We sell packing equipment to takeaways, butchers and small kitchens that fill their own plastic trays.
We need a hand-operated bench machine that seals film onto a filled tray and trims it.

1. Volume: 400 machines a year.
2. Tray: stock polypropylene, 227 x 178 mm over the flange, corner radius 24 mm, flange 8 mm wide, up to 100 mm deep.
3. Film: 270 mm rolls, carried in the machine. The trimmed film may stand out at most 4 mm past the flange, and the tray must not be cut.
4. Sealing: adjustable from 150 to 185 °C, with at least 250 N on the flange, held for about 3 s.
5. Output: 200 trays an hour with one operator.
6. Effort: no more than 200 N by hand.
7. Supply: an earthed 230 V socket, 1,000 W at most. Ready within 10 minutes from cold.
8. Space: closed, within 420 mm wide, 520 mm deep and 350 mm high. Open for loading, it must fit under a shelf 750 mm above the bench.
9. Mass: 25 kg at most.
10. It stays open without being held. While it is open, cutting edges lie at least 5 mm behind the surfaces around them.
11. It is wiped down wet every day. Whatever holds the tray lifts out for washing without tools.
12. Electrical safety to IEC 60335-1, with protection against overheating that does not depend on the temperature control.
13. Life: 75,000 trays before any wiring needs replacing.
14. Works cost: 600 euro at most.
15. Maker: a small sheet-metal and machining shop that builds catering equipment. There is no money for moulds, press tools or casting patterns, and one fitter assembles each machine alone.

---

**One push that presses, seals and cuts**

The tray fixes the middle of the machine. It hangs by its flange, so I need an opening of about 212 x 163 mm and 100 mm of free depth. At 200 trays an hour the operator has 18 s for each, 3 s of them sealing. A separate trimming step would eat into that, so one stroke has to do both.

I weigh two layouts. In a column press the head stays parallel, but it must rise more than 100 mm to let a deep tray in. That takes two long guides, their bushes and a linkage to keep it from jamming when pushed at the front. A lid on one rear hinge needs one rod and opens the whole top. Its fault is that it comes down on an arc. If it stops 1 mm high at the middle of the tray, 184 mm from the hinge, a plate fixed to it is tilted by 170/184 = 0.9 mm across the flange. I take the hinge for its cost and let the pressing plates float on springs.

The handle's distance is caught between effort and shelf. The middle of the pressing plates lies 183.5 mm ahead of the pivot. A handle on the lid's front edge, 319 mm out, would need about 215 N. A ratio of three puts it 550 mm out, and it would then stand about 800 mm above the bench when open. I crank the arms down and forward, so that the handle lies 392 mm out, a ratio of 2.14. Open at 99 degrees, the arm ends reach 671 mm.

Shut, the handle stops 41 mm off the console's panel. A switch knob 25 mm high would leave less than 20 mm there, which can crush the fingers round it. I use a sealed push-button that latches, level with its 9 mm rim. That leaves 32 mm, and a finger needs 25 mm.

**Force from springs, not from the operator**

Two plates hang under the lid. The hot plate presses the film onto the tray's flange, and a clamp frame round it holds the film taut. Each has four guide screws with sleeves and springs, and 12 mm of stroke. The hot plate has 2 mm more for the flange's thickness.

Its springs are 1.8 mm stainless wire, 16 mm outside, with 7 active coils. The rate is 70,000 x 1.8⁴ / (8 x 14.2³ x 7) = 4.6 N/mm. Shut, they go from 38.5 to 22 mm and give 76 N each, or about 79 N with a tray in place. Four of them and the plate's weight put some 336 N on the tray. The frame needs only a grip on the film, so its 1.2 mm springs give 24 N each, 103 N with its weight. The hand then holds (439 x 183.5 − 14,700 + 2,800) / 392 = 175 N, where the lid's weight helps and the hinge brake hinders.

Both plates land on silicone profiles pressed into the die. The outer one is soft, 30 Shore A, so that the light clamp still bears along the long sides. Two sleeves at the frame's front corners end the stroke, and any harder push goes into the film clamp, not the seal.

The hot plate is 10 mm aluminium, coated with PTFE. The 800 W heater covers 200 x 96 mm of a 226 x 177 mm plate, so the plate must carry heat to its edges. Stainless steel conducts about a tenth as well. Plate, heater and clamp take about 1.3 kJ/K, so 165 K of rise needs 1.3 x 165 / 0.8 = 268 s before losses.

**A cut that stays clear of tray, seals and fingers**

The knife is fixed to the lid, in the 6.5 mm groove between the two plates. Open, its points lie 8.5 mm behind their faces. Shut, they stand 3.5 mm below the tops of the gaskets and the tooth roots 1.5 mm, so the film should be cut through all round. A 3 mm channel in the die leaves 4.5 mm under the points.

The cutting edge runs 2.5 mm outside the flange. The whole head sits 0.5 mm to the rear because the knife swings in, which leaves 2 mm in front and 3 mm behind. I use hardened 420 strip, toothed, so that it pierces at points and does not meet a whole side of film at once.

**A base from flat sheet**

With 400 a year and no patterns, a cast base is out. Walls, floor, console and lid pan are 3 mm 304 sheet, laser cut, folded and TIG welded, which also suits wet wiping. The walls turn inward at the top as ledges for the die. Laser-cut lid arms are welded to the pan, and the pivot holes are drilled after welding.

Welded walls never stand at an exact distance. The die therefore drops over two screw heads: a round seat on the left and, on the right, a slot open to the side. It lifts off by hand. With two round seats and 0.3 mm of play, a base 1 mm out would not accept it.

The film roll lies on four ball bearings, between floor channels 272 mm apart. The film rises at the rear, turns over a tube on the stop rod and runs forward over the die. The sealed tray is pushed up from below, through the 56 mm gap between console and die.

The die and both plates are milled from 6061. The pivot rod, sleeves and plugs are turned. I buy the threaded rods, heater, controller, switch, fused inlet, bearings, feet, gasket profile and a 230 °C cut-out with manual reset. Cost rules out a latch and a timer. A gas spring that bore the shut lid would rob the hand of its weight, and the hold would take (439 x 183.5 + 2,800) / 392 = 213 N. A nylon washer and two disc springs a side brake the hinge instead.

**Wires across the hinge**

Mains, earth and sensor leads bend at every tray. Their tightest radius, with the lid shut, is about 10 mm by estimate, tighter than I like. I use extra-fine strands, 0.05 mm in the power and earth cores and 0.08 mm in the sensor lead, with a slack bow under the lid cover.

**Order of assembly**

The base is welded, drilled and passivated, then gets its feet, rollers and controls, which are wired before they are pushed in and fixed from behind through a hatch in the floor. On the lid the hot plate goes in first, then the knife over it, then the frame, so a knife change leaves the heater wired. The lid is wired, covered and hinged. The pivot nuts draw the walls in, and only then does the stop rod fix them. The harness is connected, the hatch closed and the die dropped on. The lid weighs about 8 kg, so one fitter can manage.

**Check against the brief**

- Tray: met. There are 213 mm from the gasket's top to the floor.
- Film: 270 mm rolls fit. The overhang is 2 to 3 mm as drawn. If base and lid differ by 2 mm in width, and the tray takes up its 0.5 mm of play in the opening, the sides become about 1 and 4 mm. The die's play on its stud and the knife's on its screws can add 0.4 mm, so the 4 mm limit can be missed. The left stud's hole must become a slot, for the fitter to centre the die under the knife; the model doesn't have it yet. A clean cut all round is to be tested, because the film clamp is light.
- Sealing: met by calculation, about 336 N cold and 325 N with hot springs. The controller covers the temperature range; evenness is to be tested. There is no timer, so the operator counts the 3 s; whether that is regular enough, the same test must show.
- Output: to be tested.
- Effort: 175 N to hold. The cut may add some 20 N for a moment, which leaves little margin, so I order the springs by load. Peak to be tested; if it exceeds 200 N, the plate springs must be softer, for which the seal has force to spare.
- Supply: 800 W, met. Warm-up is about 4.5 minutes before losses, to be tested.
- Space: met, 377 x 465 x 305 mm closed, without the mains lead at the right side, and 671 mm high open. The open lid leans about 40 mm behind the base. The damper is not in these figures: 43 mm of width are left for it, and its fit is to be checked.
- Mass: met, 21 kg.
- Staying open: met at the stop, where the lid leans 9 degrees past upright. About 40 N backward on the open handle lifts the front feet, so the base is bolted to the bench through these two, which costs the buyer two holes in the worktop and still needs his agreement. M6 screws go in from below, in place of these feet's own, and need 33 mm above the worktop to pass foot, floor and weld nut. The box is to hold a pair each of 40, 50, 60, 70 and 80 mm with wide washers, not yet in the parts list, for worktops from bare steel sheet to 45 mm thick. The instructions call for them before first use and name the length for each thickness, because a longer screw would reach up beside the mains inlet.
- Safe closing: missed. Let go more than about 20 degrees below the stop, the lid falls. One arm needs a hydraulic damper that slows the closing but lets go before the plates land, so that it adds nothing to the effort. Its rate has to be worked out, for a hand to get clear and 18 s a tray still to suffice, and so have its mounts on arm and wall.
- Cutting edges: met, 8.5 mm.
- Washing: the die lifts off without tools, met. Whether wet wiping stays out of the lid cover and the panel openings is to be tested.
- Safety: earthed metalwork and a separate cut-out are provided; conformity is to be tested. Open, the hot plate faces the operator bare, at up to 185 °C; it needs a warning mark on the lid, which isn't drawn yet.
- Wiring life: to be tested. I estimate 90,000 trays for the sensor lead, the weakest across the hinge. The short leads to the floating plates also move at every tray.
- Cost: not costed. Parts and shop hours have to be priced against the 600 euro before release. Folded sheet, bought controls and the single hinge serve it; the damper adds to it.
- Volume and maker: met; at 400 a year nothing needs a mould, press tool or pattern, and one fitter can follow the order above.

The model below doesn't have the damper yet. It prevents an injury, so I release nothing for production until it is drawn in.

design.py (build123d, millimetres) builds the pieces and their assembly, and ends with product, the parts list, where each made piece names the folder of its shop programs. Its other words: bodies: what moves as one, the first standing still; joins: how the copies of a body hold; joints: a tree, each at 0 in the pose drawn; holds_by: the pair that keeps a setting, or hand, or load; stops: copies that meet at the end of a range; followers: pushed along until they touch; springs: their two ends; cables: drawn only; order: each copy with the way it comes from, and how far; show: about six seconds of the product at work; in_place: wound, tied or threaded where it sits; yearly: how many are made in a year; spec: the ratings, loads, sizes and flows of such a product. Part 1 of 2:

FILE: design.py
"""Manual tray sealer, lid open: it seals film onto a 227 x 178 tray and cuts it round the flange."""
from math import asin, cos, degrees, radians, sin, tan

from build123d import *


# Stainless sheet; an inside bend radius is one thickness unless named, and cut edges are deburred
PLATE, SHEET, THIN = 3, 2, 1

# Base
HALF_W, LENGTH, FOOT_H, FOOT_SEAT = 165, 445, 25, 7
INSIDE, FLOOR_Z = HALF_W - PLATE, FOOT_H + PLATE
DECK_Z, DECK_W, DECK_FRONT, DECK_REAR, DECK_R = 222, 40, 65, 356, 18  # the flanges that carry the die
KNEE_Z, REAR_Z, REAR_W, LIP_H = 138, 212, 21, 24
EAR_Z, EAR_FRONT, EAR_REAR, EAR_R, RELIEF = 270, 379, 398, 12, 4
VENT_Y, VENT_Z, VENT_HALF, VENT_H, VENT_ANGLE = 237, 54, 103, 134, 56
WINDOW_HALF, WINDOW_R, SLOT_W, SLOTS = 14, 7, 11.5, 4
FOOT_AT = [(s * x, y) for x, y in ((138, 26), (146, 410)) for s in (-1, 1)]
DRAIN_AT, DECK_HOLE_X, EAR_HOLE_AT = (0, 402), 141, (379, 212)
WALL_SCREW_AT = (430, 60)  # a screw with a dome nut
CHANNEL_X, CHANNEL_Z, CHANNEL_REAR = 136, 55, LENGTH - 2 * PLATE  # a roll of 270 mm film runs between the channels
ENTRY_AT = (152, 427)  # the harness goes into the right channel
ROLLER_X, ROLLER_Z, ROLLER_Y = 97, 42, (316, 407)  # the film roll lies on four bearings
BEARING_BORE, BEARING_D, BEARING_W = 8, 22, 7  # ball bearing 608
AXLE_L, AXLE_IN, AXLE_THREAD, AXLE_HEAD_D, AXLE_HEAD_H = CHANNEL_X - ROLLER_X + BEARING_W / 2, 11, 22, 11, 2
AXLE_SEAT_D, AXLE_D = BEARING_BORE + 0.008, BEARING_BORE - 0.05
AXLE_SOCKET, AXLE_SOCKET_DEPTH, AXLE_PILOT_D, AXLE_PILOT_DEPTH = 4, 3.5, 4.1, 4.5  # for a hexagon key
E_CLIP_D, E_CLIP_T, E_CLIP_GROOVE = 6, 0.7, 0.75  # DIN 6799, behind the bearing

# Console
CONSOLE_KNEE, CONSOLE_Z, CONSOLE_R, CONSOLE_D = 123, 166, 6, 78
CONSOLE_SLOPE = CONSOLE_Z - CONSOLE_KNEE  # at 45 degrees
CONSOLE_LIP, BACK_ENTRY_X = 22, 151
HATCH_Y, HATCH, HATCH_COVER, HATCH_SCREW_PITCH = 39, (200, 52), (234, 68), (218, 38)  # the way to the wiring, from below
HATCH_SCREWS = [(a * HATCH_SCREW_PITCH[0] / 2, HATCH_Y + b * HATCH_SCREW_PITCH[1] / 2) for a in (-1, 1) for b in (-1, 1)]
CONTROLLER_X, CONTROLLER_CUT, CONTROLLER_DEPTH = -97, (71, 29), 55
SWITCH_X, SWITCH_HOLE, SWITCH_TRAVEL = 119, 22.3, 3  # 22 mm panel hole with its notch
INLET_AT, INLET_CUT, INLET_PITCH = (42, 70), (27.5, 32), 40  # IEC 60320 C14 inlet in the right wall
EARTH_AT = (128, 58)
BUNDLE_D, TIE_X, TIE_REACH = 8, 143, 9
WALL_CLIP_AT, LID_CLIP_AT, CLIP_REACH, CLIP_T = (420, 120), (60, -72), 12, 1.2  # the screws of the harness clips
CLIP_LOOP, CLIP_LEGS = BUNDLE_D / 2 + CLIP_T, 2 * CLIP_T + 0.2

# Tray, die and gaskets; every ring lies at an offset from the tray's edge
TRAY_W, TRAY_D, TRAY_R, FLANGE_W = 227, 178, 24, 8  # the stock 227 x 178 PP tray, which sets the size of the rings
DIE_W, DIE_D, DIE_T, DIE_Y, DIE_HOLE_D, DIE_HOLE_DEPTH = 280, 226, 14, 205, 4, 7
OPENING, INNER_RING, OUTER_RING = 0.5 - FLANGE_W, -FLANGE_W / 2, 10
GASKET_W, GASKET_PROUD, GASKET_R = 7, 5, 2
GROOVE_W, GROOVE_DEPTH, STALK_W, RIB_W, RIB_PITCH, RIBS = 4, 7, 2.5, 5.5, 1.6, 3
CHANNEL_RING, CHANNEL_W, CHANNEL_DEPTH = (INNER_RING + OUTER_RING) / 2, OUTER_RING - INNER_RING - GASKET_W, 3  # under the knife
STUD_X, STUD_Y, STUD_HOLE, STUD_SEAT_D, STUD_SEAT_DEPTH, STUD_LEAD = 134, 90, 4.1, 7.3, 5, 0.8  # two screw heads place the die under the knife
STUD_FLOAT = 3  # the right seat is a slot, open to the side: the studs' pitch may be so far off when the walls are drawn in
SEAL_Z = DECK_Z + DIE_T + GASKET_PROUD

# Lid, as it lies when shut, with the origin on the pivot
PIVOT_Y, PIVOT_Z, OPEN = 389, 257, 99
ROD_D, ROD_HALF, ROD_THREAD, EAR_BORE = 8, HALF_W + 15.5, 15.5, 8.1
BUSH_BORE, BUSH_SEAT, BUSH_GRIP, BUSH_L, BUSH_FLANGE_D, BUSH_FLANGE_T = 8.1, 11, 0.04, 6, 16, 1
DISC_T, DISC_H, NYLON_T = 0.9, 1.05, 1  # two disc springs a side, set to 800 N, press each ear on a nylon washer
ARM_X, ARM_HALF = INSIDE - NYLON_T - BUSH_FLANGE_T, 19
PAN_X, PAN_Z, PAN_FRONT, PAN_REAR, NECK_Z = ARM_X - PLATE, ARM_HALF - PLATE, -319, 22, -9
ARM_STEP, ARM_NECK, ARM_TAIL, CRANK_ANGLE, CRANK_L = -37, -19, 38, 42, 89
CRANK_Y = PAN_FRONT - ARM_HALF * tan(radians(CRANK_ANGLE / 2))
HANDLE_Y, HANDLE_Z = CRANK_Y - CRANK_L * cos(radians(CRANK_ANGLE)), -CRANK_L * sin(radians(CRANK_ANGLE))
HANDLE_D, HANDLE_WALL, ARM_END_R, TIE_L = 28, 1.5, 17, 336
PLUG_D, PLUG_RIM, PLUG_L = HANDLE_D - 2 * HANDLE_WALL - 0.3, 1.5, 10
STOP_AT, STOP_L, COLLAR_D, COLLAR_L = (32, -5), 346, 14, 5.5  # the stop rod, as the open lid meets it
FILM_TUBE_D, FILM_TUBE_WALL, FILM_TUBE_L = 8, 0.8, 301
STANDOFF_H = 25  # also the depth of the lid cover
COVER_SCREWS = [(x, y) for y in (-284, -84) for x in (-100, 100)]  # on standoffs
CABLE_AT, CABLE_HOLE, LID_EARTH_AT = (120, -27), 14, (144, -27)

# Sealing head, with the origin in the middle of its black face
SWING = 0.5  # the knife comes in on an arc, so the head lies this far behind the tray's middle
STROKE, SPARE = 12, 2  # of the plates on the bare gaskets, and beyond that for the tray's flange
HEAD_Y, FACE_Z = DIE_Y - PIVOT_Y + SWING, SEAL_Z - PIVOT_Z - STROKE
FRAME_W, FRAME_D, HEAD_T, EDGE_BREAK = 280, 238, 10, 0.3
PLATE_EDGE, KNIFE_EDGE, FRAME_EDGE = -0.5, 2.5, 6  # the knife lies in the groove between the plates
SPRING_L = PAN_Z - FACE_Z - HEAD_T
FRAME_GUIDES = [(x, y) for y in (108, -108) for x in (-129, 129)]
PLATE_GUIDES = [(x, y) for y in (-66, 66) for x in (-88, 88)]
SLEEVE_D, STEM_D, SLEEVE_BORE = 11.5, 7.5, 4.3
FRAME_HOLE, PLATE_HOLE = 8.5, 9  # the play lets the plates rock flat, and the hot one grow by 0.4 at each guide
PLATE_SPRING, FRAME_SPRING = (1.8, 16, 7, 38.5), (1.2, 15, 8, 50)  # wire, outside, active coils, free length; shut, 79 N and 24 N at G = 70 GPa
KNIFE_DIP, KNIFE_R, SEAM, TOOTH_H, TOOTH_PITCH, BEVEL = 3.5, 1.5, 0.1, 2, 4, 36  # the points dip so far under the gaskets' tops
KNIFE_SET_BACK, BEVEL_RISE = STROKE - KNIFE_DIP, 1 / tan(radians(BEVEL))
KNIFE_H, KNIFE_MID = PAN_Z - FACE_Z - KNIFE_SET_BACK, KNIFE_EDGE + THIN / 2
CUT_W, CUT_D, CUT_R = TRAY_W + 2 * KNIFE_MID, TRAY_D + 2 * KNIFE_MID, TRAY_R + KNIFE_MID  # the strip's middle line
LUG_W, LUG_L, LUG_HOLE, LUG_X, SEAM_LUG_X = 16, 17, 10.5, 55, 11
KNIFE_LUGS = [lug for s in (-1, 1) for lug in ((s * SEAM_LUG_X, CUT_D / 2, 90), (s * CUT_W / 2, 0, 90 - 90 * s), (s * LUG_X, -CUT_D / 2, -90))]
KNIFE_SCREWS = [(x + LUG_HOLE * cos(radians(a)), y + LUG_HOLE * sin(radians(a))) for x, y, a in KNIFE_LUGS]
HEATER_W, HEATER_D, HEATER_T, BOARD_T = 200, 96, 3, 4
HEATER_SCREWS = [(x, y) for y in (-30, 30) for x in (-60, 60)]
CUTOUT_AT, CUTOUT_PITCH, BRACKET_T, TAB_ANGLE, RESET_HOLE, SENSOR_AT = (-38, 69), 24, 0.6, -33, 6, (24, 68)
FEED_AT, BLOCK_AT, BLOCK, BLOCK_SEAT, POLE_X, POLE_Z = (10, 12), (10, 58), (26, 20, 17), 8, 8.5, 7  # the hot leads end in a porcelain block on the pan
PLATE_EARTH_AT, FRAME_EARTH_AT, PAN_EARTH_AT = (58, 68), (45, 107), (-60, 107)
CUTOUT_SCREWS = [(CUTOUT_AT[0] + s * CUTOUT_PITCH / 2, CUTOUT_AT[1]) for s in (-1, 1)]

# Threads: pitch; clearance hole; in the black plates, depth tapped and depth drilled
PITCH = {3: 0.5, 4: 0.7, 6: 1, 8: 1.25}
CLEAR, CLOSE_M6 = {4: 4.5, 6: 6.6, 8: 9}, 6.2
BLIND = {3: (6.3, 7.2), 4: (7.5, 8.6)}
NUT = {4: (7, 3.2), 6: (10, 5.2), 8: (13, 6.8)}  # across flats, height
WELD_NUT = {4: (7, 3.5), 6: (10, 5), 8: (14, 6.5)}
SPRING_WASHER = {3: (6.2, 0.8), 4: (7.6, 0.9), 6: (11.8, 1.6)}  # outside, thickness
WASHER_T, WIDE_WASHER_T, THIN_NUT_H, TERMINAL_T, LOCK_T = 1.6, 1, 4, 0.8, 0.5

LID = Pos(0, PIVOT_Y, PIVOT_Z) * Rot(-OPEN, 0, 0)
HEAD = LID * Pos(0, HEAD_Y, FACE_Z)
PANEL = Pos(0, CONSOLE_SLOPE / 2, CONSOLE_KNEE + CONSOLE_SLOPE / 2) * Rot(45, 0, 0)
_, STOP_Y, STOP_Z = (LID * Pos(0, *STOP_AT)).position
UP, DOWN = (Align.CENTER, Align.CENTER, Align.MIN), (Align.CENTER, Align.CENTER, Align.MAX)


def folded(outside, thickness, radius=None):
    """Section of folded sheet; the corner points of its outer face run anticlockwise."""
    with BuildSketch() as section:
        with BuildLine():
            FilletPolyline(outside, radius=(radius or thickness) + thickness)
            offset(amount=thickness, side=Side.LEFT)
        make_face()
    return section.sketch


def outline(out):
    """The tray's edge, moved so far outward."""
    with BuildSketch() as shape:
        RectangleRounded(TRAY_W + 2 * out, TRAY_D + 2 * out, TRAY_R + out)
    return shape.sketch


def ring(out, width):
    return outline(out + width / 2) - outline(out - width / 2)


def blind_thread(d):
    """What drill and tap take out under z = 0."""
    (tapped, drilled), core = BLIND[d], (d - PITCH[d]) / 2
    return turned((0, 0), (d / 2, 0), (d / 2, -tapped), (core, -tapped), (core, -drilled), (0, -drilled - core * tan(radians(20))))


def turned(*profile):
    with BuildPart() as piece:
        with BuildSketch(Plane.XZ):
            Polygon(*profile, align=None)
        revolve(axis=Axis.Z)
    return piece.part


def tube(outer, bore, length):
    with BuildPart() as piece:
        Cylinder(outer / 2, length, align=UP)
        Hole(bore / 2)
    return piece.part


def corners(sketch, *points):
    return [sketch.vertices().sort_by_distance(point)[0] for point in points]


# Base
def vents():
    """The V window, and four slanted slots on each side of it."""
    run = VENT_H / tan(radians(VENT_ANGLE))
    with BuildSketch() as holes:
        Polygon((-WINDOW_HALF, 0), (WINDOW_HALF, 0), (WINDOW_HALF + run, VENT_H), (-WINDOW_HALF - run, VENT_H), align=None)
        fillet(holes.vertices().group_by(Axis.Y)[-1], WINDOW_R)
        with Locations([(WINDOW_HALF + SLOT_W * (2 * i + 1), 0) for i in range(SLOTS)]):
            Polygon((0, 0), (SLOT_W, 0), (SLOT_W + run, VENT_H), (run, VENT_H), align=None)
        Rectangle(2 * VENT_HALF, VENT_H, align=(Align.CENTER, Align.MIN), mode=Mode.INTERSECT)
        mirror(about=Plane.YZ)
    return holes.sketch


def side_wall():
    top, rear = DECK_Z - 2 * PLATE, LENGTH - 2 * PLATE  # where the bends begin
    with BuildPart() as wall:
        with BuildSketch(Plane.YZ.offset(INSIDE)) as web:
            Polygon((0, FOOT_H), (rear, FOOT_H), (rear, top), (EAR_REAR, EAR_Z), (EAR_FRONT, EAR_Z), (DECK_REAR + RELIEF, top),
                    (DECK_FRONT, top), (0, KNEE_Z), align=None)
            fillet(corners(web, (EAR_REAR, EAR_Z), (EAR_FRONT, EAR_Z)), EAR_R)
            with Locations((DECK_REAR + RELIEF / 2, top)):
                SlotOverall(2 * RELIEF, RELIEF, rotation=90, mode=Mode.SUBTRACT)
            with Locations((VENT_Y, VENT_Z)):
                add(vents(), mode=Mode.SUBTRACT)
            for at, d in ((PIVOT_Y, PIVOT_Z), EAR_BORE), ((STOP_Y, STOP_Z), CLEAR[6]), (EAR_HOLE_AT, 5):
                with Locations(at):
                    Circle(d / 2, mode=Mode.SUBTRACT)
        extrude(amount=PLATE)
        with BuildSketch(Plane.XZ.offset(-DECK_REAR)):
            add(folded([(HALF_W, top - PLATE), (HALF_W, DECK_Z), (HALF_W - DECK_W, DECK_Z)], PLATE))
        extrude(amount=DECK_REAR - DECK_FRONT)
        fillet(wall.edges().filter_by(Axis.Z).group_by(Axis.X)[0], DECK_R)
        with BuildSketch(Plane.XY.offset(FOOT_H)):
            add(folded([(HALF_W, rear - PLATE), (HALF_W, LENGTH), (HALF_W - REAR_W, LENGTH)], PLATE))
        extrude(amount=REAR_Z - FOOT_H)
        with Locations((DECK_HOLE_X, DIE_Y, DECK_Z)):
            Hole(2.5, PLATE)
        with Locations((STUD_X, DIE_Y + STUD_Y, DECK_Z)):
            Hole(STUD_HOLE / 2, PLATE)
    return wall.part


def make_right_wall():
    with BuildPart() as wall:
        add(side_wall())
        with BuildSketch(Plane.YZ.offset(INSIDE)):
            with Locations(INLET_AT):
                RectangleRounded(*INLET_CUT, 2)
                with GridLocations(INLET_PITCH, 0, 2, 1):
                    Circle(1.5)  # M3
            with Locations(WALL_CLIP_AT):
                Circle(CLEAR[4] / 2)
        extrude(amount=PLATE, mode=Mode.SUBTRACT)
    return wall.part


def make_left_wall():
    with BuildPart() as wall:
        add(side_wall().mirror(Plane.YZ))
        with Locations(Plane.YZ.offset(-INSIDE)):
            with Locations(WALL_SCREW_AT):
                Hole(CLEAR[4] / 2, PLATE)
    return wall.part


def make_floor():
    rear = LENGTH - 2 * PLATE
    with BuildPart() as floor:
        with Locations((0, PLATE, FOOT_H)):
            Box(2 * INSIDE, rear - PLATE, PLATE, align=(Align.CENTER, Align.MIN, Align.MIN))
        with BuildSketch(Plane.YZ):
            add(folded([(rear - PLATE, FOOT_H), (LENGTH, FOOT_H), (LENGTH, FOOT_H + LIP_H)], PLATE))
        extrude(amount=HALF_W - REAR_W - 0.5, both=True)
        with BuildSketch(Plane.XY.offset(FOOT_H)):
            for places, d in (FOOT_AT, CLEAR[6]), (HATCH_SCREWS + [EARTH_AT], CLEAR[4]), ([DRAIN_AT], 5):
                with Locations(places):
                    Circle(d / 2)
            with Locations((0, HATCH_Y)):
                RectangleRounded(*HATCH, 8)
        extrude(amount=PLATE, mode=Mode.SUBTRACT)
    return floor.part


def make_console():
    with BuildPart() as console:
        with BuildSketch(Plane.YZ):
            add(folded([(CONSOLE_D, CONSOLE_Z - CONSOLE_LIP), (CONSOLE_D, CONSOLE_Z), (CONSOLE_SLOPE, CONSOLE_Z), (0, CONSOLE_KNEE), (0, FOOT_H)],
                       PLATE, CONSOLE_R))
        extrude(amount=INSIDE, both=True)
        with BuildSketch(Plane(PANEL)):
            with Locations((CONTROLLER_X, 0)):
                Rectangle(*CONTROLLER_CUT)
            with Locations((SWITCH_X, 0)):
                Circle(SWITCH_HOLE / 2)
                Rectangle(3.2, 12.95, align=(Align.CENTER, Align.MIN))
        extrude(amount=-PLATE, mode=Mode.SUBTRACT)
    return console.part


def make_console_back():  # welded tight all round, it keeps spills from the wiring
    with BuildPart() as back:
        with BuildSketch(Plane.XZ.offset(-CONSOLE_D)):
            with Locations((0, FLOOR_Z)):
                Rectangle(2 * INSIDE, CONSOLE_Z - CONSOLE_LIP - FLOOR_Z, align=(Align.CENTER, Align.MIN))
            with Locations((BACK_ENTRY_X, ROLLER_Z)):
                Circle(CABLE_HOLE / 2, mode=Mode.SUBTRACT)
        extrude(amount=PLATE)
    return back.part


def make_hatch_cover():
    with BuildPart() as cover:
        with BuildSketch():
            RectangleRounded(*HATCH_COVER, 6)
            with GridLocations(*HATCH_SCREW_PITCH, 2, 2):
                Circle(CLEAR[4] / 2, mode=Mode.SUBTRACT)
        extrude(amount=PLATE)
    return cover.part


def floor_channel():
    """Carries the film rollers, and guides the roll's ends."""
    with BuildPart() as channel:
        with BuildSketch(Plane.XZ.offset(-CHANNEL_REAR)):
            add(folded([(INSIDE, CHANNEL_Z), (CHANNEL_X, CHANNEL_Z), (CHANNEL_X, FLOOR_Z)], PLATE))
        extrude(amount=CHANNEL_REAR - CONSOLE_D)
        with BuildSketch(Plane.YZ.offset(CHANNEL_X)):
            with Locations([(y, ROLLER_Z) for y in ROLLER_Y]):
                Circle(CLEAR[8] / 2)
        extrude(amount=PLATE, mode=Mode.SUBTRACT)
    return channel.part


def make_left_channel():
    return floor_channel().mirror(Plane.YZ)


def make_right_channel():
    with BuildPart() as channel:
        add(floor_channel())
        with Locations((*ENTRY_AT, CHANNEL_Z)):
            Hole(CABLE_HOLE / 2, PLATE)
    return channel.part


def make_roller_axle():
    thread, seat = AXLE_THREAD - AXLE_IN, AXLE_L - BEARING_W
    groove = seat - E_CLIP_GROOVE
    with BuildPart() as axle:
        add(turned((0, -AXLE_IN), (4, -AXLE_IN), (4, thread), (AXLE_D / 2, thread), (AXLE_D / 2, groove), (E_CLIP_D / 2, groove), (E_CLIP_D / 2, seat),
                   (AXLE_SEAT_D / 2, seat), (AXLE_SEAT_D / 2, AXLE_L), (AXLE_HEAD_D / 2, AXLE_L), (AXLE_HEAD_D / 2, AXLE_L + AXLE_HEAD_H), (0, AXLE_L + AXLE_HEAD_H)))
        ends = axle.edges().filter_by(GeomType.CIRCLE).sort_by(Axis.Z)
        chamfer([ends[0], ends[-1]], 0.7)
        with BuildSketch(Plane.XY.offset(AXLE_L + AXLE_HEAD_H)):
            RegularPolygon(AXLE_SOCKET / 2, 6, major_radius=False)
        extrude(amount=-AXLE_SOCKET_DEPTH, mode=Mode.SUBTRACT)
        with Locations((0, 0, AXLE_L + AXLE_HEAD_H)):
            Hole(AXLE_PILOT_D / 2, AXLE_PILOT_DEPTH)
    return axle.part


# Die
def make_die():
    with BuildPart() as die:
        with BuildSketch():
            Rectangle(DIE_W, DIE_D)
            add(outline(OPENING), mode=Mode.SUBTRACT)
        extrude(amount=DIE_T)
        chamfer(die.edges().group_by(Axis.Z)[-1], EDGE_BREAK)
        for out, width, depth in (INNER_RING, GROOVE_W, GROOVE_DEPTH), (OUTER_RING, GROOVE_W, GROOVE_DEPTH), (CHANNEL_RING, CHANNEL_W, CHANNEL_DEPTH):
            with BuildSketch(Plane.XY.offset(DIE_T)):
                add(ring(out, width))
            extrude(amount=-depth, mode=Mode.SUBTRACT)
        with Locations(Pos(-STUD_X, STUD_Y) * Rot(180, 0, 0)):
            CounterSinkHole(STUD_SEAT_D / 2, STUD_SEAT_D / 2 + STUD_LEAD, STUD_SEAT_DEPTH, 90)
        for width, depth, taper in (STUD_SEAT_D, STUD_SEAT_DEPTH, 0), (STUD_SEAT_D + 2 * STUD_LEAD, STUD_LEAD, 45):  # the slot and its lead-in
            with BuildSketch():
                SlotCenterPoint((DIE_W / 2, STUD_Y), (STUD_X - STUD_FLOAT, STUD_Y), width)
            extrude(amount=depth, taper=taper, mode=Mode.SUBTRACT)
        with Locations(Pos(0, -DIE_D / 2, DIE_T / 2) * Rot(90, 0, 0)):
            Hole(DIE_HOLE_D / 2, DIE_HOLE_DEPTH)
    return die.part

def gasket(out):
    """A length of push-in profile with butted ends: its head lies on the die, and its ribs bend and grip in the groove."""
    ribs = [point for n in range(1, RIBS + 1) for point in ((STALK_W / 2, -n * RIB_PITCH), (RIB_W / 2, -(n + 0.3) * RIB_PITCH))]
    with BuildPart() as rubber:
        with BuildSketch(Plane.XZ.shift_origin((TRAY_W / 2 + out, 0, 0))) as section:
            Polygon((0, GASKET_PROUD), (0, -(RIBS + 1) * RIB_PITCH), (STALK_W / 2, -(RIBS + 1) * RIB_PITCH), *reversed(ribs), (STALK_W / 2, 0),
                    (GASKET_W / 2, 0), (GASKET_W / 2, GASKET_PROUD), align=None)
            fillet(corners(section, (GASKET_W / 2, GASKET_PROUD)), GASKET_R)
            mirror(about=Plane.YZ)
        sweep(path=outline(out).wire())
    return rubber.part


def make_inner_gasket():
    return gasket(INNER_RING)


def make_outer_gasket():
    return gasket(OUTER_RING)


# Hinge
def make_pivot_rod():
    with BuildPart() as rod:
        Cylinder(ROD_D / 2, 2 * ROD_HALF)  # M8 at both ends
        chamfer(rod.edges().filter_by(GeomType.CIRCLE), 0.8)
    return rod.part


def make_pivot_bush():
    """Its flange rubs on the nylon washer, which brakes the lid."""
    seat = (BUSH_SEAT + BUSH_GRIP) / 2
    with BuildPart() as bush:
        add(turned((0, -BUSH_L), (seat, -BUSH_L), (seat, 0), (BUSH_FLANGE_D / 2, 0), (BUSH_FLANGE_D / 2, BUSH_FLANGE_T), (0, BUSH_FLANGE_T)))
        chamfer(bush.edges().sort_by(Axis.Z)[0], EDGE_BREAK)
        Hole(BUSH_BORE / 2)
    return bush.part

def make_stop_collar():  # the tail of the arm bears on it when the lid is open
    with BuildPart() as collar:
        add(tube(COLLAR_D, CLOSE_M6, COLLAR_L))
        chamfer(collar.edges().filter_by(GeomType.CIRCLE).group_by(SortBy.RADIUS)[-1], EDGE_BREAK)
    return collar.part


def make_film_guide():
    return tube(FILM_TUBE_D, FILM_TUBE_D - 2 * FILM_TUBE_WALL, FILM_TUBE_L)


# Lid
def make_lid_arm():
    across = Vector(-sin(radians(CRANK_ANGLE)), cos(radians(CRANK_ANGLE))) * ARM_END_R
    handle, stop = Vector(HANDLE_Y, HANDLE_Z), STOP_AT[1] + COLLAR_D / 2
    crank, heel = (2 * CRANK_Y - PAN_FRONT, ARM_HALF), (PAN_REAR, NECK_Z)
    with BuildPart() as arm:
        with BuildSketch(Plane.YZ) as side:
            Polygon((ARM_TAIL, ARM_HALF), crank, handle + across, handle - across, (PAN_FRONT, -ARM_HALF), (ARM_STEP, -ARM_HALF), (ARM_NECK, NECK_Z),
                    heel, (PAN_REAR, stop), (ARM_TAIL, stop), align=None)
            fillet(corners(side, crank), 40)
            fillet(corners(side, (ARM_STEP, -ARM_HALF), (ARM_NECK, NECK_Z)), 15)
            fillet(corners(side, (ARM_TAIL, ARM_HALF), heel, (PAN_REAR, stop), (ARM_TAIL, stop)), 2)
            Circle(BUSH_SEAT / 2, mode=Mode.SUBTRACT)
            with Locations(handle):
                Circle(ARM_END_R)
                Circle(CLEAR[6] / 2, mode=Mode.SUBTRACT)
        extrude(amount=PLATE / 2, both=True)
    return arm.part


def make_lid_pan():
    with BuildPart() as pan:
        with BuildSketch(Plane.YZ):
            add(folded([(PAN_REAR, NECK_Z), (PAN_REAR, ARM_HALF), (PAN_FRONT, ARM_HALF), (PAN_FRONT, -ARM_HALF)], PLATE))
        extrude(amount=PAN_X, both=True)
        with BuildSketch(Plane.XY.offset(PAN_Z)):
            for places, d in (COVER_SCREWS + [LID_EARTH_AT, LID_CLIP_AT], CLEAR[4]), ([CABLE_AT], CABLE_HOLE):
                with Locations(places):
                    Circle(d / 2)
            for places, d in ((FRAME_GUIDES, FRAME_HOLE), (PLATE_GUIDES, PLATE_HOLE), (KNIFE_SCREWS + [PAN_EARTH_AT, BLOCK_AT], CLEAR[4]),
                              ([FEED_AT], CABLE_HOLE), ([CUTOUT_AT], RESET_HOLE)):
                with Locations([(x, y + HEAD_Y) for x, y in places]):
                    Circle(d / 2)
        extrude(amount=PLATE, mode=Mode.SUBTRACT)
    return pan.part


def make_lid_cover():
    top, bend = ARM_HALF + STANDOFF_H + THIN, 2 * THIN
    front, rear = PAN_FRONT + 2, PAN_REAR - 4
    with BuildPart() as cover:
        with BuildSketch(Plane.XZ.offset(bend - rear)):
            add(folded([(ARM_X, ARM_HALF), (ARM_X, top), (-ARM_X, top), (-ARM_X, ARM_HALF)], THIN))
        extrude(amount=rear - front - 2 * bend)
        with BuildSketch(Plane.YZ):
            add(folded([(rear, ARM_HALF), (rear, top), (front, top), (front, ARM_HALF)], THIN))
        extrude(amount=ARM_X - bend, both=True)
        with Locations([(x, y, top) for x, y in COVER_SCREWS]):
            Hole(CLEAR[4] / 2, THIN)
    return cover.part


def make_handle():
    return tube(HANDLE_D, HANDLE_D - 2 * HANDLE_WALL, 2 * (PAN_X - PLUG_RIM))


def make_handle_plug():  # centres the tube on the tie rod
    with BuildPart() as plug:
        add(turned((0, -PLUG_L), (PLUG_D / 2, -PLUG_L), (PLUG_D / 2, -PLUG_RIM), (HANDLE_D / 2, -PLUG_RIM), (HANDLE_D / 2, 0), (0, 0)))
        chamfer(plug.edges().sort_by(Axis.Z)[0], 1)
        Hole(CLOSE_M6 / 2)
    return plug.part


# Sealing head
def make_hot_plate():
    with BuildPart() as plate:
        with BuildSketch():
            add(outline(PLATE_EDGE))
        extrude(amount=HEAD_T)
        chamfer(plate.edges().group_by(Axis.Z)[0], EDGE_BREAK)
        for d, places in (4, PLATE_GUIDES + HEATER_SCREWS + [PLATE_EARTH_AT, SENSOR_AT]), (3, CUTOUT_SCREWS):
            with Locations([(x, y, HEAD_T) for x, y in places]):
                add(blind_thread(d), mode=Mode.SUBTRACT)
    return plate.part


def make_clamp_frame():
    with BuildPart() as frame:
        with BuildSketch():
            Rectangle(FRAME_W, FRAME_D)
            add(outline(FRAME_EDGE), mode=Mode.SUBTRACT)
        extrude(amount=HEAD_T)
        chamfer(frame.edges().group_by(Axis.Z)[0], EDGE_BREAK)
        with Locations([(x, y, HEAD_T) for x, y in FRAME_GUIDES + [FRAME_EARTH_AT]]):
            add(blind_thread(4), mode=Mode.SUBTRACT)
    return frame.part


def cutting_line():
    """The knife's inner face, anticlockwise from its seam in the middle of the rear side."""
    x, y = TRAY_W / 2 + KNIFE_EDGE, TRAY_D / 2 + KNIFE_EDGE
    with BuildLine() as line:
        FilletPolyline((0, y), (-x, y), (-x, -y), (x, -y), (x, y), (0.001, y), radius=TRAY_R + KNIFE_EDGE)
    return line.wire()


TEETH = 2 * round(cutting_line().length / TOOTH_PITCH / 2)


def make_knife():  # each gullet is ground on the slant from outside, so that points, flanks and roots are one sharp edge; the points stand on z = 0
    line, top = cutting_line(), KNIFE_H - KNIFE_R - THIN
    half, slant = line.length / TEETH / 2, Vector(0, -1, BEVEL_RISE)
    with BuildPart() as gullet:
        with BuildSketch(Plane(-slant / 2, x_dir=(1, 0, 0), z_dir=(0, -1, 0))):
            Polygon((0, TOOTH_H), (-1.2 * half, -0.2 * TOOTH_H), (-1.2 * half, -3 * TOOTH_H), (1.2 * half, -3 * TOOTH_H), (1.2 * half, -0.2 * TOOTH_H), align=None)
        extrude(amount=2 * THIN * slant.length, dir=slant.normalized())
    with BuildPart() as lug:  # turned outward, clear of the hot plate
        with BuildSketch(Plane.XZ):
            add(folded([(LUG_L, KNIFE_H), (-THIN / 2, KNIFE_H), (-THIN / 2, top - THIN)], THIN, KNIFE_R))
        extrude(amount=LUG_W / 2, both=True)
        with Locations((LUG_HOLE, 0, KNIFE_H)):
            Hole(CLEAR[4] / 2, THIN)
    with BuildPart() as knife:
        with BuildSketch(Plane.XY.offset(top)):
            add(ring(KNIFE_MID, THIN))
            Rectangle(SEAM, CUT_D, align=(Align.CENTER, Align.MIN), mode=Mode.SUBTRACT)
        extrude(amount=-top - THIN / 2)
        with Locations([Plane(line @ u, x_dir=line % u, z_dir=(0, 0, 1)).location for u in [(i + 0.5) / TEETH for i in range(TEETH)]]):
            add(gullet.part, mode=Mode.SUBTRACT)
        with Locations([Pos(x, y) * Rot(0, 0, a) for x, y, a in KNIFE_LUGS]):
            add(lug.part)
    return knife.part


def sleeve(travel):
    """The stem slides in the pan, as far as the shoulder."""
    shoulder, top = SPRING_L - travel, SPRING_L + PLATE
    with BuildPart() as piece:
        add(turned((0, 0), (SLEEVE_D / 2, 0), (SLEEVE_D / 2, shoulder), (STEM_D / 2, shoulder), (STEM_D / 2, top), (0, top)))
        ends = piece.edges().filter_by(GeomType.CIRCLE).sort_by(Axis.Z)
        chamfer([ends[0], ends[-1]], EDGE_BREAK)
        Hole(SLEEVE_BORE / 2)
    return piece.part


def make_guide_sleeve():
    return sleeve(STROKE + SPARE)


def make_stop_sleeve():
    """At the clamp frame's front corners it stops the lid level, whatever the tray, and passes further force to the film clamp."""
    return sleeve(STROKE)


def spring(wire, outer, *_):
    return tube(outer, outer - 2 * wire, SPRING_L)


def make_plate_spring():
    return spring(*PLATE_SPRING)


def make_frame_spring():
    return spring(*FRAME_SPRING)


def heater_layer(thickness):
    with BuildPart() as layer:
        with BuildSketch():
            RectangleRounded(HEATER_W, HEATER_D, 5)
            with Locations(HEATER_SCREWS):
                Circle(CLEAR[4] / 2, mode=Mode.SUBTRACT)
        extrude(amount=thickness)
    return layer.part


def make_heater_clamp():  # its spring washers keep the heater pressed on when hot
    return heater_layer(SHEET)


# Bought parts
def make_heater():
    with BuildPart() as heater:
        add(heater_layer(HEATER_T))
        with Locations((0, HEATER_D / 2)):
            Box(18, 10, 6, align=(Align.CENTER, Align.MIN, Align.MIN))  # the leads leave here
    return heater.part


def make_cutout():
    with BuildPart() as cutout:
        Cylinder(8, 12, align=UP)
        with BuildSketch():
            SlotOverall(CUTOUT_PITCH + 8, 8)
            with GridLocations(CUTOUT_PITCH, 0, 2, 1):
                Circle(1.7, mode=Mode.SUBTRACT)
        extrude(amount=BRACKET_T)
        with Locations(Pos(0, 0, 11) * Rot(0, 0, TAB_ANGLE)):
            Box(28, 6.3, 0.8)  # two flat tabs, turned clear of the heater clamp, the knife and the screws
        Cylinder(2, 16, align=UP)  # reset button
    return cutout.part


def make_terminal_block():
    length, height = BLOCK[1:]
    with BuildPart() as block:
        Box(*BLOCK, align=UP)
        fillet(block.edges().filter_by(Axis.Z), 2)
        with Locations((0, 0, height)):
            CounterBoreHole(CLEAR[4] / 2, 4.2, height - BLOCK_SEAT)
            with GridLocations(2 * POLE_X, length / 2, 2, 2):
                Hole(2.5, 4)  # over the clamp screws
        with Locations([Pos(x, y, POLE_Z) * Rot(90, 0, 0) for x in (-POLE_X, POLE_X) for y in (-length / 2, length / 2)]):
            Hole(1.8, 3)  # wire entries
    return block.part


def make_sensor():
    with BuildPart() as sensor:
        with BuildSketch():
            RegularPolygon(3.5, 6, major_radius=False)
        extrude(amount=4)
        Cylinder(2.2, 12, align=UP)
        Cylinder(2, 6, align=DOWN)
    return sensor.part


def screw(d, length, head, socket, keep=0):
    """head: the points of its profile; the socket is sunk from its top."""
    with BuildPart() as piece:
        add(turned((0, -length), (d / 2, -length), (d / 2, -keep), *head, (0, head[-1][1])))
        with BuildSketch(Plane.XY.offset(head[-1][1])):
            RegularPolygon(socket / 2, 6, major_radius=False)
        extrude(amount=-0.35 * d, mode=Mode.SUBTRACT)
    return piece.part


def cap_screw(d, length):
    r = {3: 2.75, 4: 3.5, 6: 5}[d]
    return screw(d, length, [(r, 0), (r, 0.9 * d), (0.9 * r, d)], {3: 2.5, 4: 3, 6: 5}[d])


def button_screw(length):
    return screw(4, length, [(3.8, 0), (3.8, 0.35), (3, 1.4), (1.6, 2.2)], 2.5)


def nut(d, height=None, dome=False):
    flats, height = NUT[d][0], 0.8 * d if dome else height or NUT[d][1]
    with BuildPart() as piece:
        with BuildSketch():
            RegularPolygon(flats / 2, 6, major_radius=False)
        extrude(amount=height)
        add(turned((0, 0), (flats / 2, 0), (0.6 * flats, 0.1 * flats), (0.6 * flats, height - 0.1 * flats), (flats / 2, height), (0, height)), mode=Mode.INTERSECT)
        if dome:
            Cylinder(0.475 * flats, 2 * d, align=UP)
            fillet(piece.edges().sort_by(Axis.Z)[-1], 0.46 * flats)
        Hole(d / 2, 1.2 * d)
    return piece.part


def make_lock_nut():
    with BuildPart() as piece:
        add(nut(4))
        with Locations((0, 0, NUT[4][1])):
            Cone(3.3, 2.8, 1.8, align=UP)  # the nylon ring
        Hole(2)
    return piece.part


def weld_nut(d):
    side, height = WELD_NUT[d]
    with BuildPart() as piece:
        Box(side, side, height, align=UP)
        Hole(d / 2)
    return piece.part


def spring_washer(d):
    outer, thickness = SPRING_WASHER[d]
    with BuildPart() as washer:
        add(tube(outer, d + 0.1, thickness))
        Box(outer, 0.3, thickness, align=(Align.MIN, Align.CENTER, Align.MIN), mode=Mode.SUBTRACT)
    return washer.part


def make_disc_spring():
    return turned((8, 0), (8, DISC_T), (4.1, DISC_H), (4.1, DISC_H - DISC_T))


def make_e_clip():
    with BuildPart() as clip:
        add(tube(12, E_CLIP_D, E_CLIP_T))
        Box(6, 5.26, E_CLIP_T, align=(Align.MIN, Align.CENTER, Align.MIN), mode=Mode.SUBTRACT)
    return clip.part


def threaded_rod(length):
    with BuildPart() as rod:
        Cylinder(3, length, align=DOWN)
    return rod.part


def make_standoff():
    with BuildPart() as standoff:
        Cylinder(4.13, STANDOFF_H, align=UP)
        chamfer(standoff.edges().filter_by(GeomType.CIRCLE), 0.56)
        with BuildSketch():
            RegularPolygon(3.5, 6, major_radius=False, rotation=30)
        extrude(amount=STANDOFF_H, mode=Mode.INTERSECT)
        with Locations((0, 0, STANDOFF_H)):
            Hole(2, 8)
        add(turned((0, 0), (1.545, 0), (1.545, -1.05), (2, -1.05), (2, -7.58), (1.58, -8), (0, -8)))
    return standoff.part


def make_foot():
    with BuildPart() as foot:
        Cone(16, 19, FOOT_H, align=DOWN)
        fillet(foot.edges().sort_by(Axis.Z)[0], 2.3)
        with Locations(Pos(0, 0, -FOOT_H) * Rot(180, 0, 0)):
            CounterBoreHole(3.2, 6.5, FOOT_H - FOOT_SEAT)
        with Locations((0, 0, -FOOT_SEAT)):
            Cylinder(7.3, 1, align=UP, mode=Mode.SUBTRACT)  # room of the moulded-in washer
    return foot.part


def make_foot_washer():
    with BuildPart() as washer:
        with Locations((0, 0, -FOOT_SEAT)):
            add(tube(14.6, 6.4, 1))
    return washer.part


def make_grommet():
    with BuildPart() as grommet:
        with Locations((0, 0, 0.75), (0, 0, -PLATE - 0.75)):
            Cylinder(CABLE_HOLE / 2 + 1.5, 1.5)
        fillet(grommet.edges().filter_by(GeomType.CIRCLE), 0.5)
        Cylinder(CABLE_HOLE / 2, PLATE, align=DOWN)
        Hole(5.5)
    return grommet.part


def make_ring_terminal():  # DIN 46234 4-1
    with BuildPart() as terminal:
        add(tube(8, 4.3, TERMINAL_T))
        with Locations((5.5, 0)):
            Box(5, 3, TERMINAL_T, align=UP)
        with Locations(Pos(9.5, 0, 1.6) * Rot(0, 90, 0)):
            Cylinder(1.6, 5)
    return terminal.part


def make_cable_tie():
    """Crossed round the pivot rod and the harness."""
    with BuildPart() as tie:
        with BuildSketch(Plane.YZ):
            Circle(ROD_D / 2 + 1)
            Circle(ROD_D / 2, mode=Mode.SUBTRACT)
        extrude(amount=1.25, both=True)
        with Locations((0, -TIE_REACH)):
            Cylinder(BUNDLE_D / 2 + 1, 2.4)
            with Locations((-BUNDLE_D / 2 - 2, 0)):
                Box(3.6, 5, 4.7)
            Hole(BUNDLE_D / 2)
    return tie.part


def make_harness_clip():  # the harness runs along y
    loop, bend, upper, end = CLIP_LOOP - CLIP_T / 2, 1 + CLIP_T / 2, CLIP_LEGS - CLIP_T / 2, CLIP_REACH + 5
    fall = degrees(asin((CLIP_LOOP - upper - bend) / (loop + bend)))
    knee = (loop + bend) * cos(radians(fall))
    with BuildPart() as clip:
        with BuildLine(Plane.XZ) as path:
            Line((end, CLIP_T / 2), (0, CLIP_T / 2))
            CenterArc((0, CLIP_LOOP), loop, -90, -270 - fall)
            CenterArc((knee, upper + bend), bend, 180 - fall, 90 + fall)
            Line((knee, upper), (end, upper))
        with BuildSketch(Plane((end, 0, CLIP_T / 2), x_dir=(0, 1, 0), z_dir=(-1, 0, 0))):
            Rectangle(10, CLIP_T)
        sweep(path=path.line)
        with Locations((CLIP_REACH, 0)):
            Hole(2.2)
        fillet(clip.edges().filter_by(Axis.Z).group_by(Axis.X)[-1], 4)
    return clip.part


def make_inlet():  # takes a 5 A fuse, and a detachable earthed cord that is left off
    with BuildPart() as inlet:
        with BuildSketch():
            RectangleRounded(31, 36, 2)
            SlotOverall(INLET_PITCH + 10, 14)
        extrude(amount=3)
        with BuildSketch():
            RectangleRounded(INLET_CUT[0] - 0.4, INLET_CUT[1] - 0.4, 2.3)
        extrude(amount=-24)
        with BuildSketch(Plane.XY.offset(3)):
            Polygon((-12.3, -3.3), (12.3, -3.3), (12.3, 8.3), (7.3, 13.3), (-7.3, 13.3), (-12.3, 8.3), align=None)
        extrude(amount=-16.5, mode=Mode.SUBTRACT)
        with BuildSketch(Plane.XY.offset(3)):  # fuse drawer
            with Locations((0, -10.2)):
                Rectangle(24, 8)
                Rectangle(23, 7, mode=Mode.SUBTRACT)
        extrude(amount=-1.5, mode=Mode.SUBTRACT)
        with Locations((-7, 3, -24), (7, 3, -24), (0, 7, -24)):  # pins and tabs
            Box(2, 4, 25.5, align=UP)
            Box(0.8, 6.3, 8, align=DOWN)
        with Locations((-INLET_PITCH / 2, 0, 3), (INLET_PITCH / 2, 0, 3)):
            CounterSinkHole(1.7, 3.36)
    return inlet.part


DISPLAY_AT, DISPLAY, BEZEL_T = (-9, 1), (38, 19), 5
TERMINAL_X = [-25, -15, -5, 5, 15, 25]  # sensor, sensor, neutral, live, relay in, relay out


def catches(across, play=0):
    """Two barbs that reach 0.5 into a body so wide, with their lead-in toward +z."""
    with BuildPart() as barbs:
        with BuildSketch(Plane.XZ):
            tip, root = across / 2 - 0.5 - play, across / 2 + 0.5
            Polygon((tip, -0.7), (root, -0.7), (root, 1.3 + play), (tip, -0.5 + play), align=None)
        extrude(amount=2 + play, both=True)
        mirror(about=Plane.YZ)
    return barbs.part


def make_controller():
    with BuildPart() as case:
        with BuildSketch():
            RectangleRounded(76, 34, 2)
        extrude(amount=BEZEL_T)
        fillet(case.edges().group_by(Axis.Z)[-1], 1.2)
        Box(CONTROLLER_CUT[0] - 0.6, CONTROLLER_CUT[1] - 0.6, CONTROLLER_DEPTH, align=DOWN)
        add(make_controller_display(), mode=Mode.SUBTRACT)
        with Locations((0, 0, -8)):
            add(catches(CONTROLLER_CUT[0] - 0.6, 0.1), mode=Mode.SUBTRACT)
        with BuildSketch(Plane.XY.offset(BEZEL_T)):  # three keys
            for at, sides, turn in ((18, -5), 4, 45), ((29, 6), 3, 90), ((29, -4), 3, -90):
                with Locations(at):
                    RegularPolygon(4.2, sides, rotation=turn)
        extrude(amount=0.8)
        with Locations([(x, 0, -CONTROLLER_DEPTH) for x in TERMINAL_X]):
            Box(7, 8, 4, align=DOWN)
    return case.part


def make_controller_display():
    with BuildPart() as display:
        with Locations((*DISPLAY_AT, BEZEL_T)):
            Box(*DISPLAY, 1, align=DOWN)
        with Locations((*DISPLAY_AT, BEZEL_T - 1)):
            Box(DISPLAY[0] + 3, DISPLAY[1] + 3, 2, align=DOWN)
    return display.part


def make_controller_clamp():
    with BuildPart() as clamp:
        with Locations((0, 0, -PLATE)):
            Box(CONTROLLER_CUT[0] + 4, CONTROLLER_CUT[1] + 4, 8, align=DOWN)
            Box(CONTROLLER_CUT[0] - 0.3, CONTROLLER_CUT[1] - 0.3, 8, align=DOWN, mode=Mode.SUBTRACT)
        with Locations((0, 0, -8)):
            add(catches(CONTROLLER_CUT[0] - 0.6))
    return clamp.part


def make_switch_head():
    with BuildPart() as head:
        add(turned((0, -2), (8, -2), (8, -16), (11, -16), (11, 0), (15, 0), (15, 7.5), (13.5, 9), (10.65, 9), (10.65, 7.5), (11.65, 7.5), (11.65, 2), (0, 2)))
        with Locations((0, 11.5)):
            Box(3, 2.4, 1.6, align=DOWN)  # lug in the hole's notch
        with Locations((0, 0, -13.5)):
            add(catches(22, 0.1), mode=Mode.SUBTRACT)
    return head.part


def make_switch_nut():
    with BuildPart() as ring_nut:
        with Locations((0, 0, -PLATE - 2.5)):
            Cylinder(14.3, 5)
            Hole(11)
            with PolarLocations(14.6, 12):
                Hole(1.2)
    return ring_nut.part

def make_switch_button():
    """Drawn pressed in, which is on; off, it stands level with the head's rim, so that the shut handle leaves room for fingers."""
    collar, face = 7.5 - SWITCH_TRAVEL, 9 - SWITCH_TRAVEL
    return turned((0, 2), (11.5, 2), (11.5, collar), (10.5, collar), (10.5, face), (0, face))


def make_switch_contacts():
    with BuildPart() as block:
        with Locations((0, 0, -12)):
            Box(30, 34, 8, align=DOWN)
            Hole(11.15, 4)
        with Locations((0, 0, -13.5)):
            add(catches(22))
        with Locations((0, 0, -20)):
            Box(9.8, 40, 25, align=DOWN)
        with Locations((0, -15, -45), (0, 15, -45)):
            Hole(3.3, 4)
            with Locations((0, 0, 3)):
                Cylinder(2.9, 2)  # terminal screws
        with Locations((0, -20, -37), (0, 20, -37)):
            Box(5, 8, 4, mode=Mode.SUBTRACT)  # wire entries
    return block.part


# Places
SIDES, FLIP = (-1, 1), Rot(180, 0, 0)
DIE = Pos(0, DIE_Y, DECK_Z)
BACK = HEAD * Pos(0, 0, HEAD_T)  # the back of the black plates
PAN_UNDER, PAN_TOP = BACK * Pos(0, 0, SPRING_L), BACK * Pos(0, 0, SPRING_L + PLATE)
CONTROLLER, SWITCH = PANEL * Pos(CONTROLLER_X, 0), PANEL * Pos(SWITCH_X, 0)
INLET = Plane.YZ.offset(HALF_W).location * Pos(*INLET_AT)

_, GRIP_Y, GRIP_Z = (LID * Pos(0, HANDLE_Y, HANDLE_Z)).position
GUIDES = PLATE_GUIDES + FRAME_GUIDES
EARTHS = [Pos(*EARTH_AT, FLOOR_Z) * Rot(0, 0, -150),  # the toothed washers of the earth points: floor, under the lid, under the pan, hot plate, clamp frame,
          LID * Pos(*LID_EARTH_AT, PAN_Z) * Rot(0, 0, 90) * FLIP, PAN_UNDER * Pos(*PAN_EARTH_AT) * FLIP, BACK * Pos(*PLATE_EARTH_AT) * Rot(0, 0, 180),
          BACK * Pos(*FRAME_EARTH_AT) * Rot(0, 0, 180),
          LID * Pos(*LID_EARTH_AT, ARM_HALF) * Rot(0, 0, -90), PAN_TOP * Pos(*PAN_EARTH_AT) * Rot(0, 0, -90)]  # and over the lid's two studs
TERMINALS = [place * Pos(0, 0, LOCK_T) for place in EARTHS] + [EARTHS[0] * Pos(0, 0, LOCK_T + n * TERMINAL_T) * Rot(0, 0, 60 * n) for n in (1, 2)]  # one a core
TERMINALS[1] = TERMINALS[5] * Pos(0, 0, TERMINAL_T) * Rot(0, 0, 35)  # both lugs of the leads past the hinge lie under the cover, and only the nut shows
EARTH_TOPS = [TERMINALS[-1] * Pos(0, 0, TERMINAL_T), EARTHS[1] * Pos(0, 0, LOCK_T), *[TERMINALS[i] * Pos(0, 0, TERMINAL_T) for i in (2, 3, 4, 1, 6)]]
CLIPS = [Plane((INSIDE, *WALL_CLIP_AT), x_dir=(0, -1, 0), z_dir=(-1, 0, 0)).location, LID * Pos(*LID_CLIP_AT, ARM_HALF) * Rot(0, 0, 90)]
HATCH_UNDER = [Pos(*at, FOOT_H - PLATE) * FLIP for at in HATCH_SCREWS]
LID_NUTS = [LID * Pos(*at, PAN_Z) * FLIP for at in COVER_SCREWS] + [PAN_UNDER * Pos(*BLOCK_AT) * FLIP]  # for the standoffs and the terminal block
PORCELAIN, BACK_ENTRY = PAN_TOP * Pos(*BLOCK_AT), Pos(BACK_ENTRY_X, CONSOLE_D, ROLLER_Z) * Rot(-90, 0, 0)
COVER_TOP, HEATER_TOP = LID * Pos(0, 0, ARM_HALF + STANDOFF_H + THIN), BACK * Pos(0, 0, HEATER_T + BOARD_T + SHEET)


def pair(x, y, z):
    """Left and right, each with its z axis pointing outward."""
    return [Pos(s * x, y, z) * Rot(0, 90 * s, 0) for s in SIDES]


AXLES = [place * FLIP for y in ROLLER_Y for place in pair(CHANNEL_X, y, ROLLER_Z)]

if __name__ == "__main__":
    arm, bush, collar, plug, axle = make_lid_arm(), make_pivot_bush(), make_stop_collar(), make_handle_plug(), make_roller_axle()
    short_screw, long_screw, nut8, nut6, nut4, lock_nut = button_screw(6), button_screw(10), nut(8), nut(6), nut(4), make_lock_nut()
    washer8, washer6, dome8, dome6 = tube(16, 8.4, WASHER_T), spring_washer(6), nut(8, dome=True), nut(6, dome=True)
    washer4, wide_washer, toothed_washer = spring_washer(4), tube(12, 4.3, WIDE_WASHER_T), tube(8, 4.3, LOCK_T)
    t3, t4, t6 = (SPRING_WASHER[d][1] for d in (3, 4, 6))
    assembly = Compound(children=[
        Pos() * make_floor(),  # Floor-1
        Pos() * make_left_wall(),  # Left wall-1
        Pos() * make_right_wall(),  # Right wall-1
        Pos() * make_left_channel(),  # Left channel-1
        Pos() * make_right_channel(),  # Right channel-1
        Pos() * make_console(),  # Console-1
        Pos() * make_console_back(),  # Console back-1
        Pos(0, HATCH_Y, FOOT_H - PLATE) * make_hatch_cover(),  # Hatch cover-1
        *[Pos(*at, FLOOR_Z) * weld_nut(4) for at in HATCH_SCREWS],  # Back weld nut
        *[place * toothed_washer for place in HATCH_UNDER],  # Back washer
        *[place * Pos(0, 0, LOCK_T) * button_screw(12) for place in HATCH_UNDER],  # Back screw
        *[Pos(*at, FLOOR_Z) * weld_nut(6) for at in FOOT_AT],  # Foot weld nut
        *[Pos(*at, FOOT_H) * make_foot() for at in FOOT_AT],  # Foot
        *[Pos(*at, FOOT_H) * make_foot_washer() for at in FOOT_AT],  # Foot washer
        *[Pos(*at, FOOT_H - FOOT_SEAT) * FLIP * cap_screw(6, 16) for at in FOOT_AT],  # Foot screw
        *[place * Pos(0, 0, -PLATE) * FLIP * weld_nut(8) for place in AXLES],  # Axle weld nut
        *[place * axle for place in AXLES],  # Roller axle
        *[place * Rot(0, 0, 30) * nut8 for place in AXLES],  # Axle nut
        *[place * Pos(0, 0, AXLE_L - BEARING_W) * tube(12.5, BEARING_BORE, BEARING_W) for place in AXLES],  # Bearing inner ring
        *[place * Pos(0, 0, AXLE_L - BEARING_W) * tube(BEARING_D, 12.6, BEARING_W) for place in AXLES],  # Bearing outer ring
        *[place * Pos(0, 0, AXLE_L - BEARING_W - E_CLIP_T) * make_e_clip() for place in AXLES],  # Bearing clip
        *[DIE * Pos(s * STUD_X, STUD_Y) * cap_screw(4, 10) for s in SIDES],  # Die stud
        *[DIE * Pos(s * STUD_X, STUD_Y, -PLATE) * FLIP * lock_nut for s in SIDES],  # Stud nut
        DIE * make_die(),  # Die-1
        DIE * Pos(0, 0, DIE_T) * make_inner_gasket(),  # Inner gasket-1
        DIE * Pos(0, 0, DIE_T) * make_outer_gasket(),  # Outer gasket-1
        CONTROLLER * make_controller(),  # Controller-1
        CONTROLLER * make_controller_display(),  # Controller display-1
        CONTROLLER * make_controller_clamp(),  # Controller clamp-1
        SWITCH * make_switch_head(),  # Switch head-1
        SWITCH * make_switch_button(),  # Switch button-1
        SWITCH * make_switch_nut(),  # Switch nut-1
        SWITCH * make_switch_contacts(),  # Switch contacts-1
        INLET * make_inlet(),  # Mains inlet-1
        *[INLET * Pos(s * INLET_PITCH / 2, 0, 3) * screw(3, 6, [(3.36, 0)], 2, 1.86) for s in SIDES],  # Inlet screw
        *[place * toothed_washer for place in EARTHS],  # Lock washer
        *[place * make_ring_terminal() for place in TERMINALS],  # Earth terminal
        *[place * washer4 for place in EARTH_TOPS[:5]],  # Earth washer
        *[place * button_screw(12) for place in (EARTHS[0] * Pos(0, 0, -PLATE) * FLIP, *EARTH_TOPS[5:])],  # Earth screw
        *[place * Pos(0, 0, t4) * nut4 for place in EARTH_TOPS[:3]],  # Earth nut
        *[place * Pos(0, 0, t4) * button_screw(8) for place in EARTH_TOPS[3:5]],  # Bonding screw
        *[pair(x, *WALL_SCREW_AT)[0] * toothed_washer for x in (INSIDE - LOCK_T, HALF_W)],  # Wall washer
        pair(INSIDE - LOCK_T, *WALL_SCREW_AT)[0] * FLIP * cap_screw(4, 8),  # Wall screw-1
        pair(HALF_W + LOCK_T, *WALL_SCREW_AT)[0] * nut(4, dome=True),  # Wall nut-1
        pair(0, PIVOT_Y, PIVOT_Z)[1] * make_pivot_rod(),  # Pivot rod-1
        *[place * washer8 for place in pair(HALF_W, PIVOT_Y, PIVOT_Z)],  # Pivot washer
        *[place * FLIP * tube(16, 8.4, NYLON_T) for place in pair(INSIDE, PIVOT_Y, PIVOT_Z)],  # Friction washer
        *[place * turn * make_disc_spring() for turn in (FLIP, Rot()) for place in pair(HALF_W + WASHER_T + DISC_H, PIVOT_Y, PIVOT_Z)],  # Disc spring
        *[place * nut(8, THIN_NUT_H) for place in pair(HALF_W + WASHER_T + 2 * DISC_H, PIVOT_Y, PIVOT_Z)],  # Pivot nut
        *[place * dome8 for place in pair(HALF_W + WASHER_T + 2 * DISC_H + THIN_NUT_H, PIVOT_Y, PIVOT_Z)],  # Pivot dome nut
        pair(STOP_L / 2, STOP_Y, STOP_Z)[1] * threaded_rod(STOP_L),  # Stop rod-1
        pair(-FILM_TUBE_L / 2, STOP_Y, STOP_Z)[1] * make_film_guide(),  # Film guide-1
        *[place * FLIP * collar for place in pair(INSIDE, STOP_Y, STOP_Z)],  # Stop collar
        *[place * FLIP * nut6 for place in pair(INSIDE - COLLAR_L, STOP_Y, STOP_Z)],  # Stop nut
        *[place * washer6 for place in pair(HALF_W, STOP_Y, STOP_Z)],  # Washer
        *[place * dome6 for place in pair(HALF_W + t6, STOP_Y, STOP_Z)],  # Dome nut
        LID * make_lid_pan(),  # Lid pan-1
        *[LID * Pos(s * (PAN_X + PLATE / 2), 0) * arm for s in SIDES],  # Lid arm
        *[place * bush for place in pair(ARM_X, PIVOT_Y, PIVOT_Z)],  # Pivot bush
        pair(PLUG_RIM - PAN_X, GRIP_Y, GRIP_Z)[1] * make_handle(),  # Handle-1
        *[place * plug for place in pair(PAN_X, GRIP_Y, GRIP_Z)],  # Handle plug
        pair(TIE_L / 2, GRIP_Y, GRIP_Z)[1] * threaded_rod(TIE_L),  # Tie rod-1
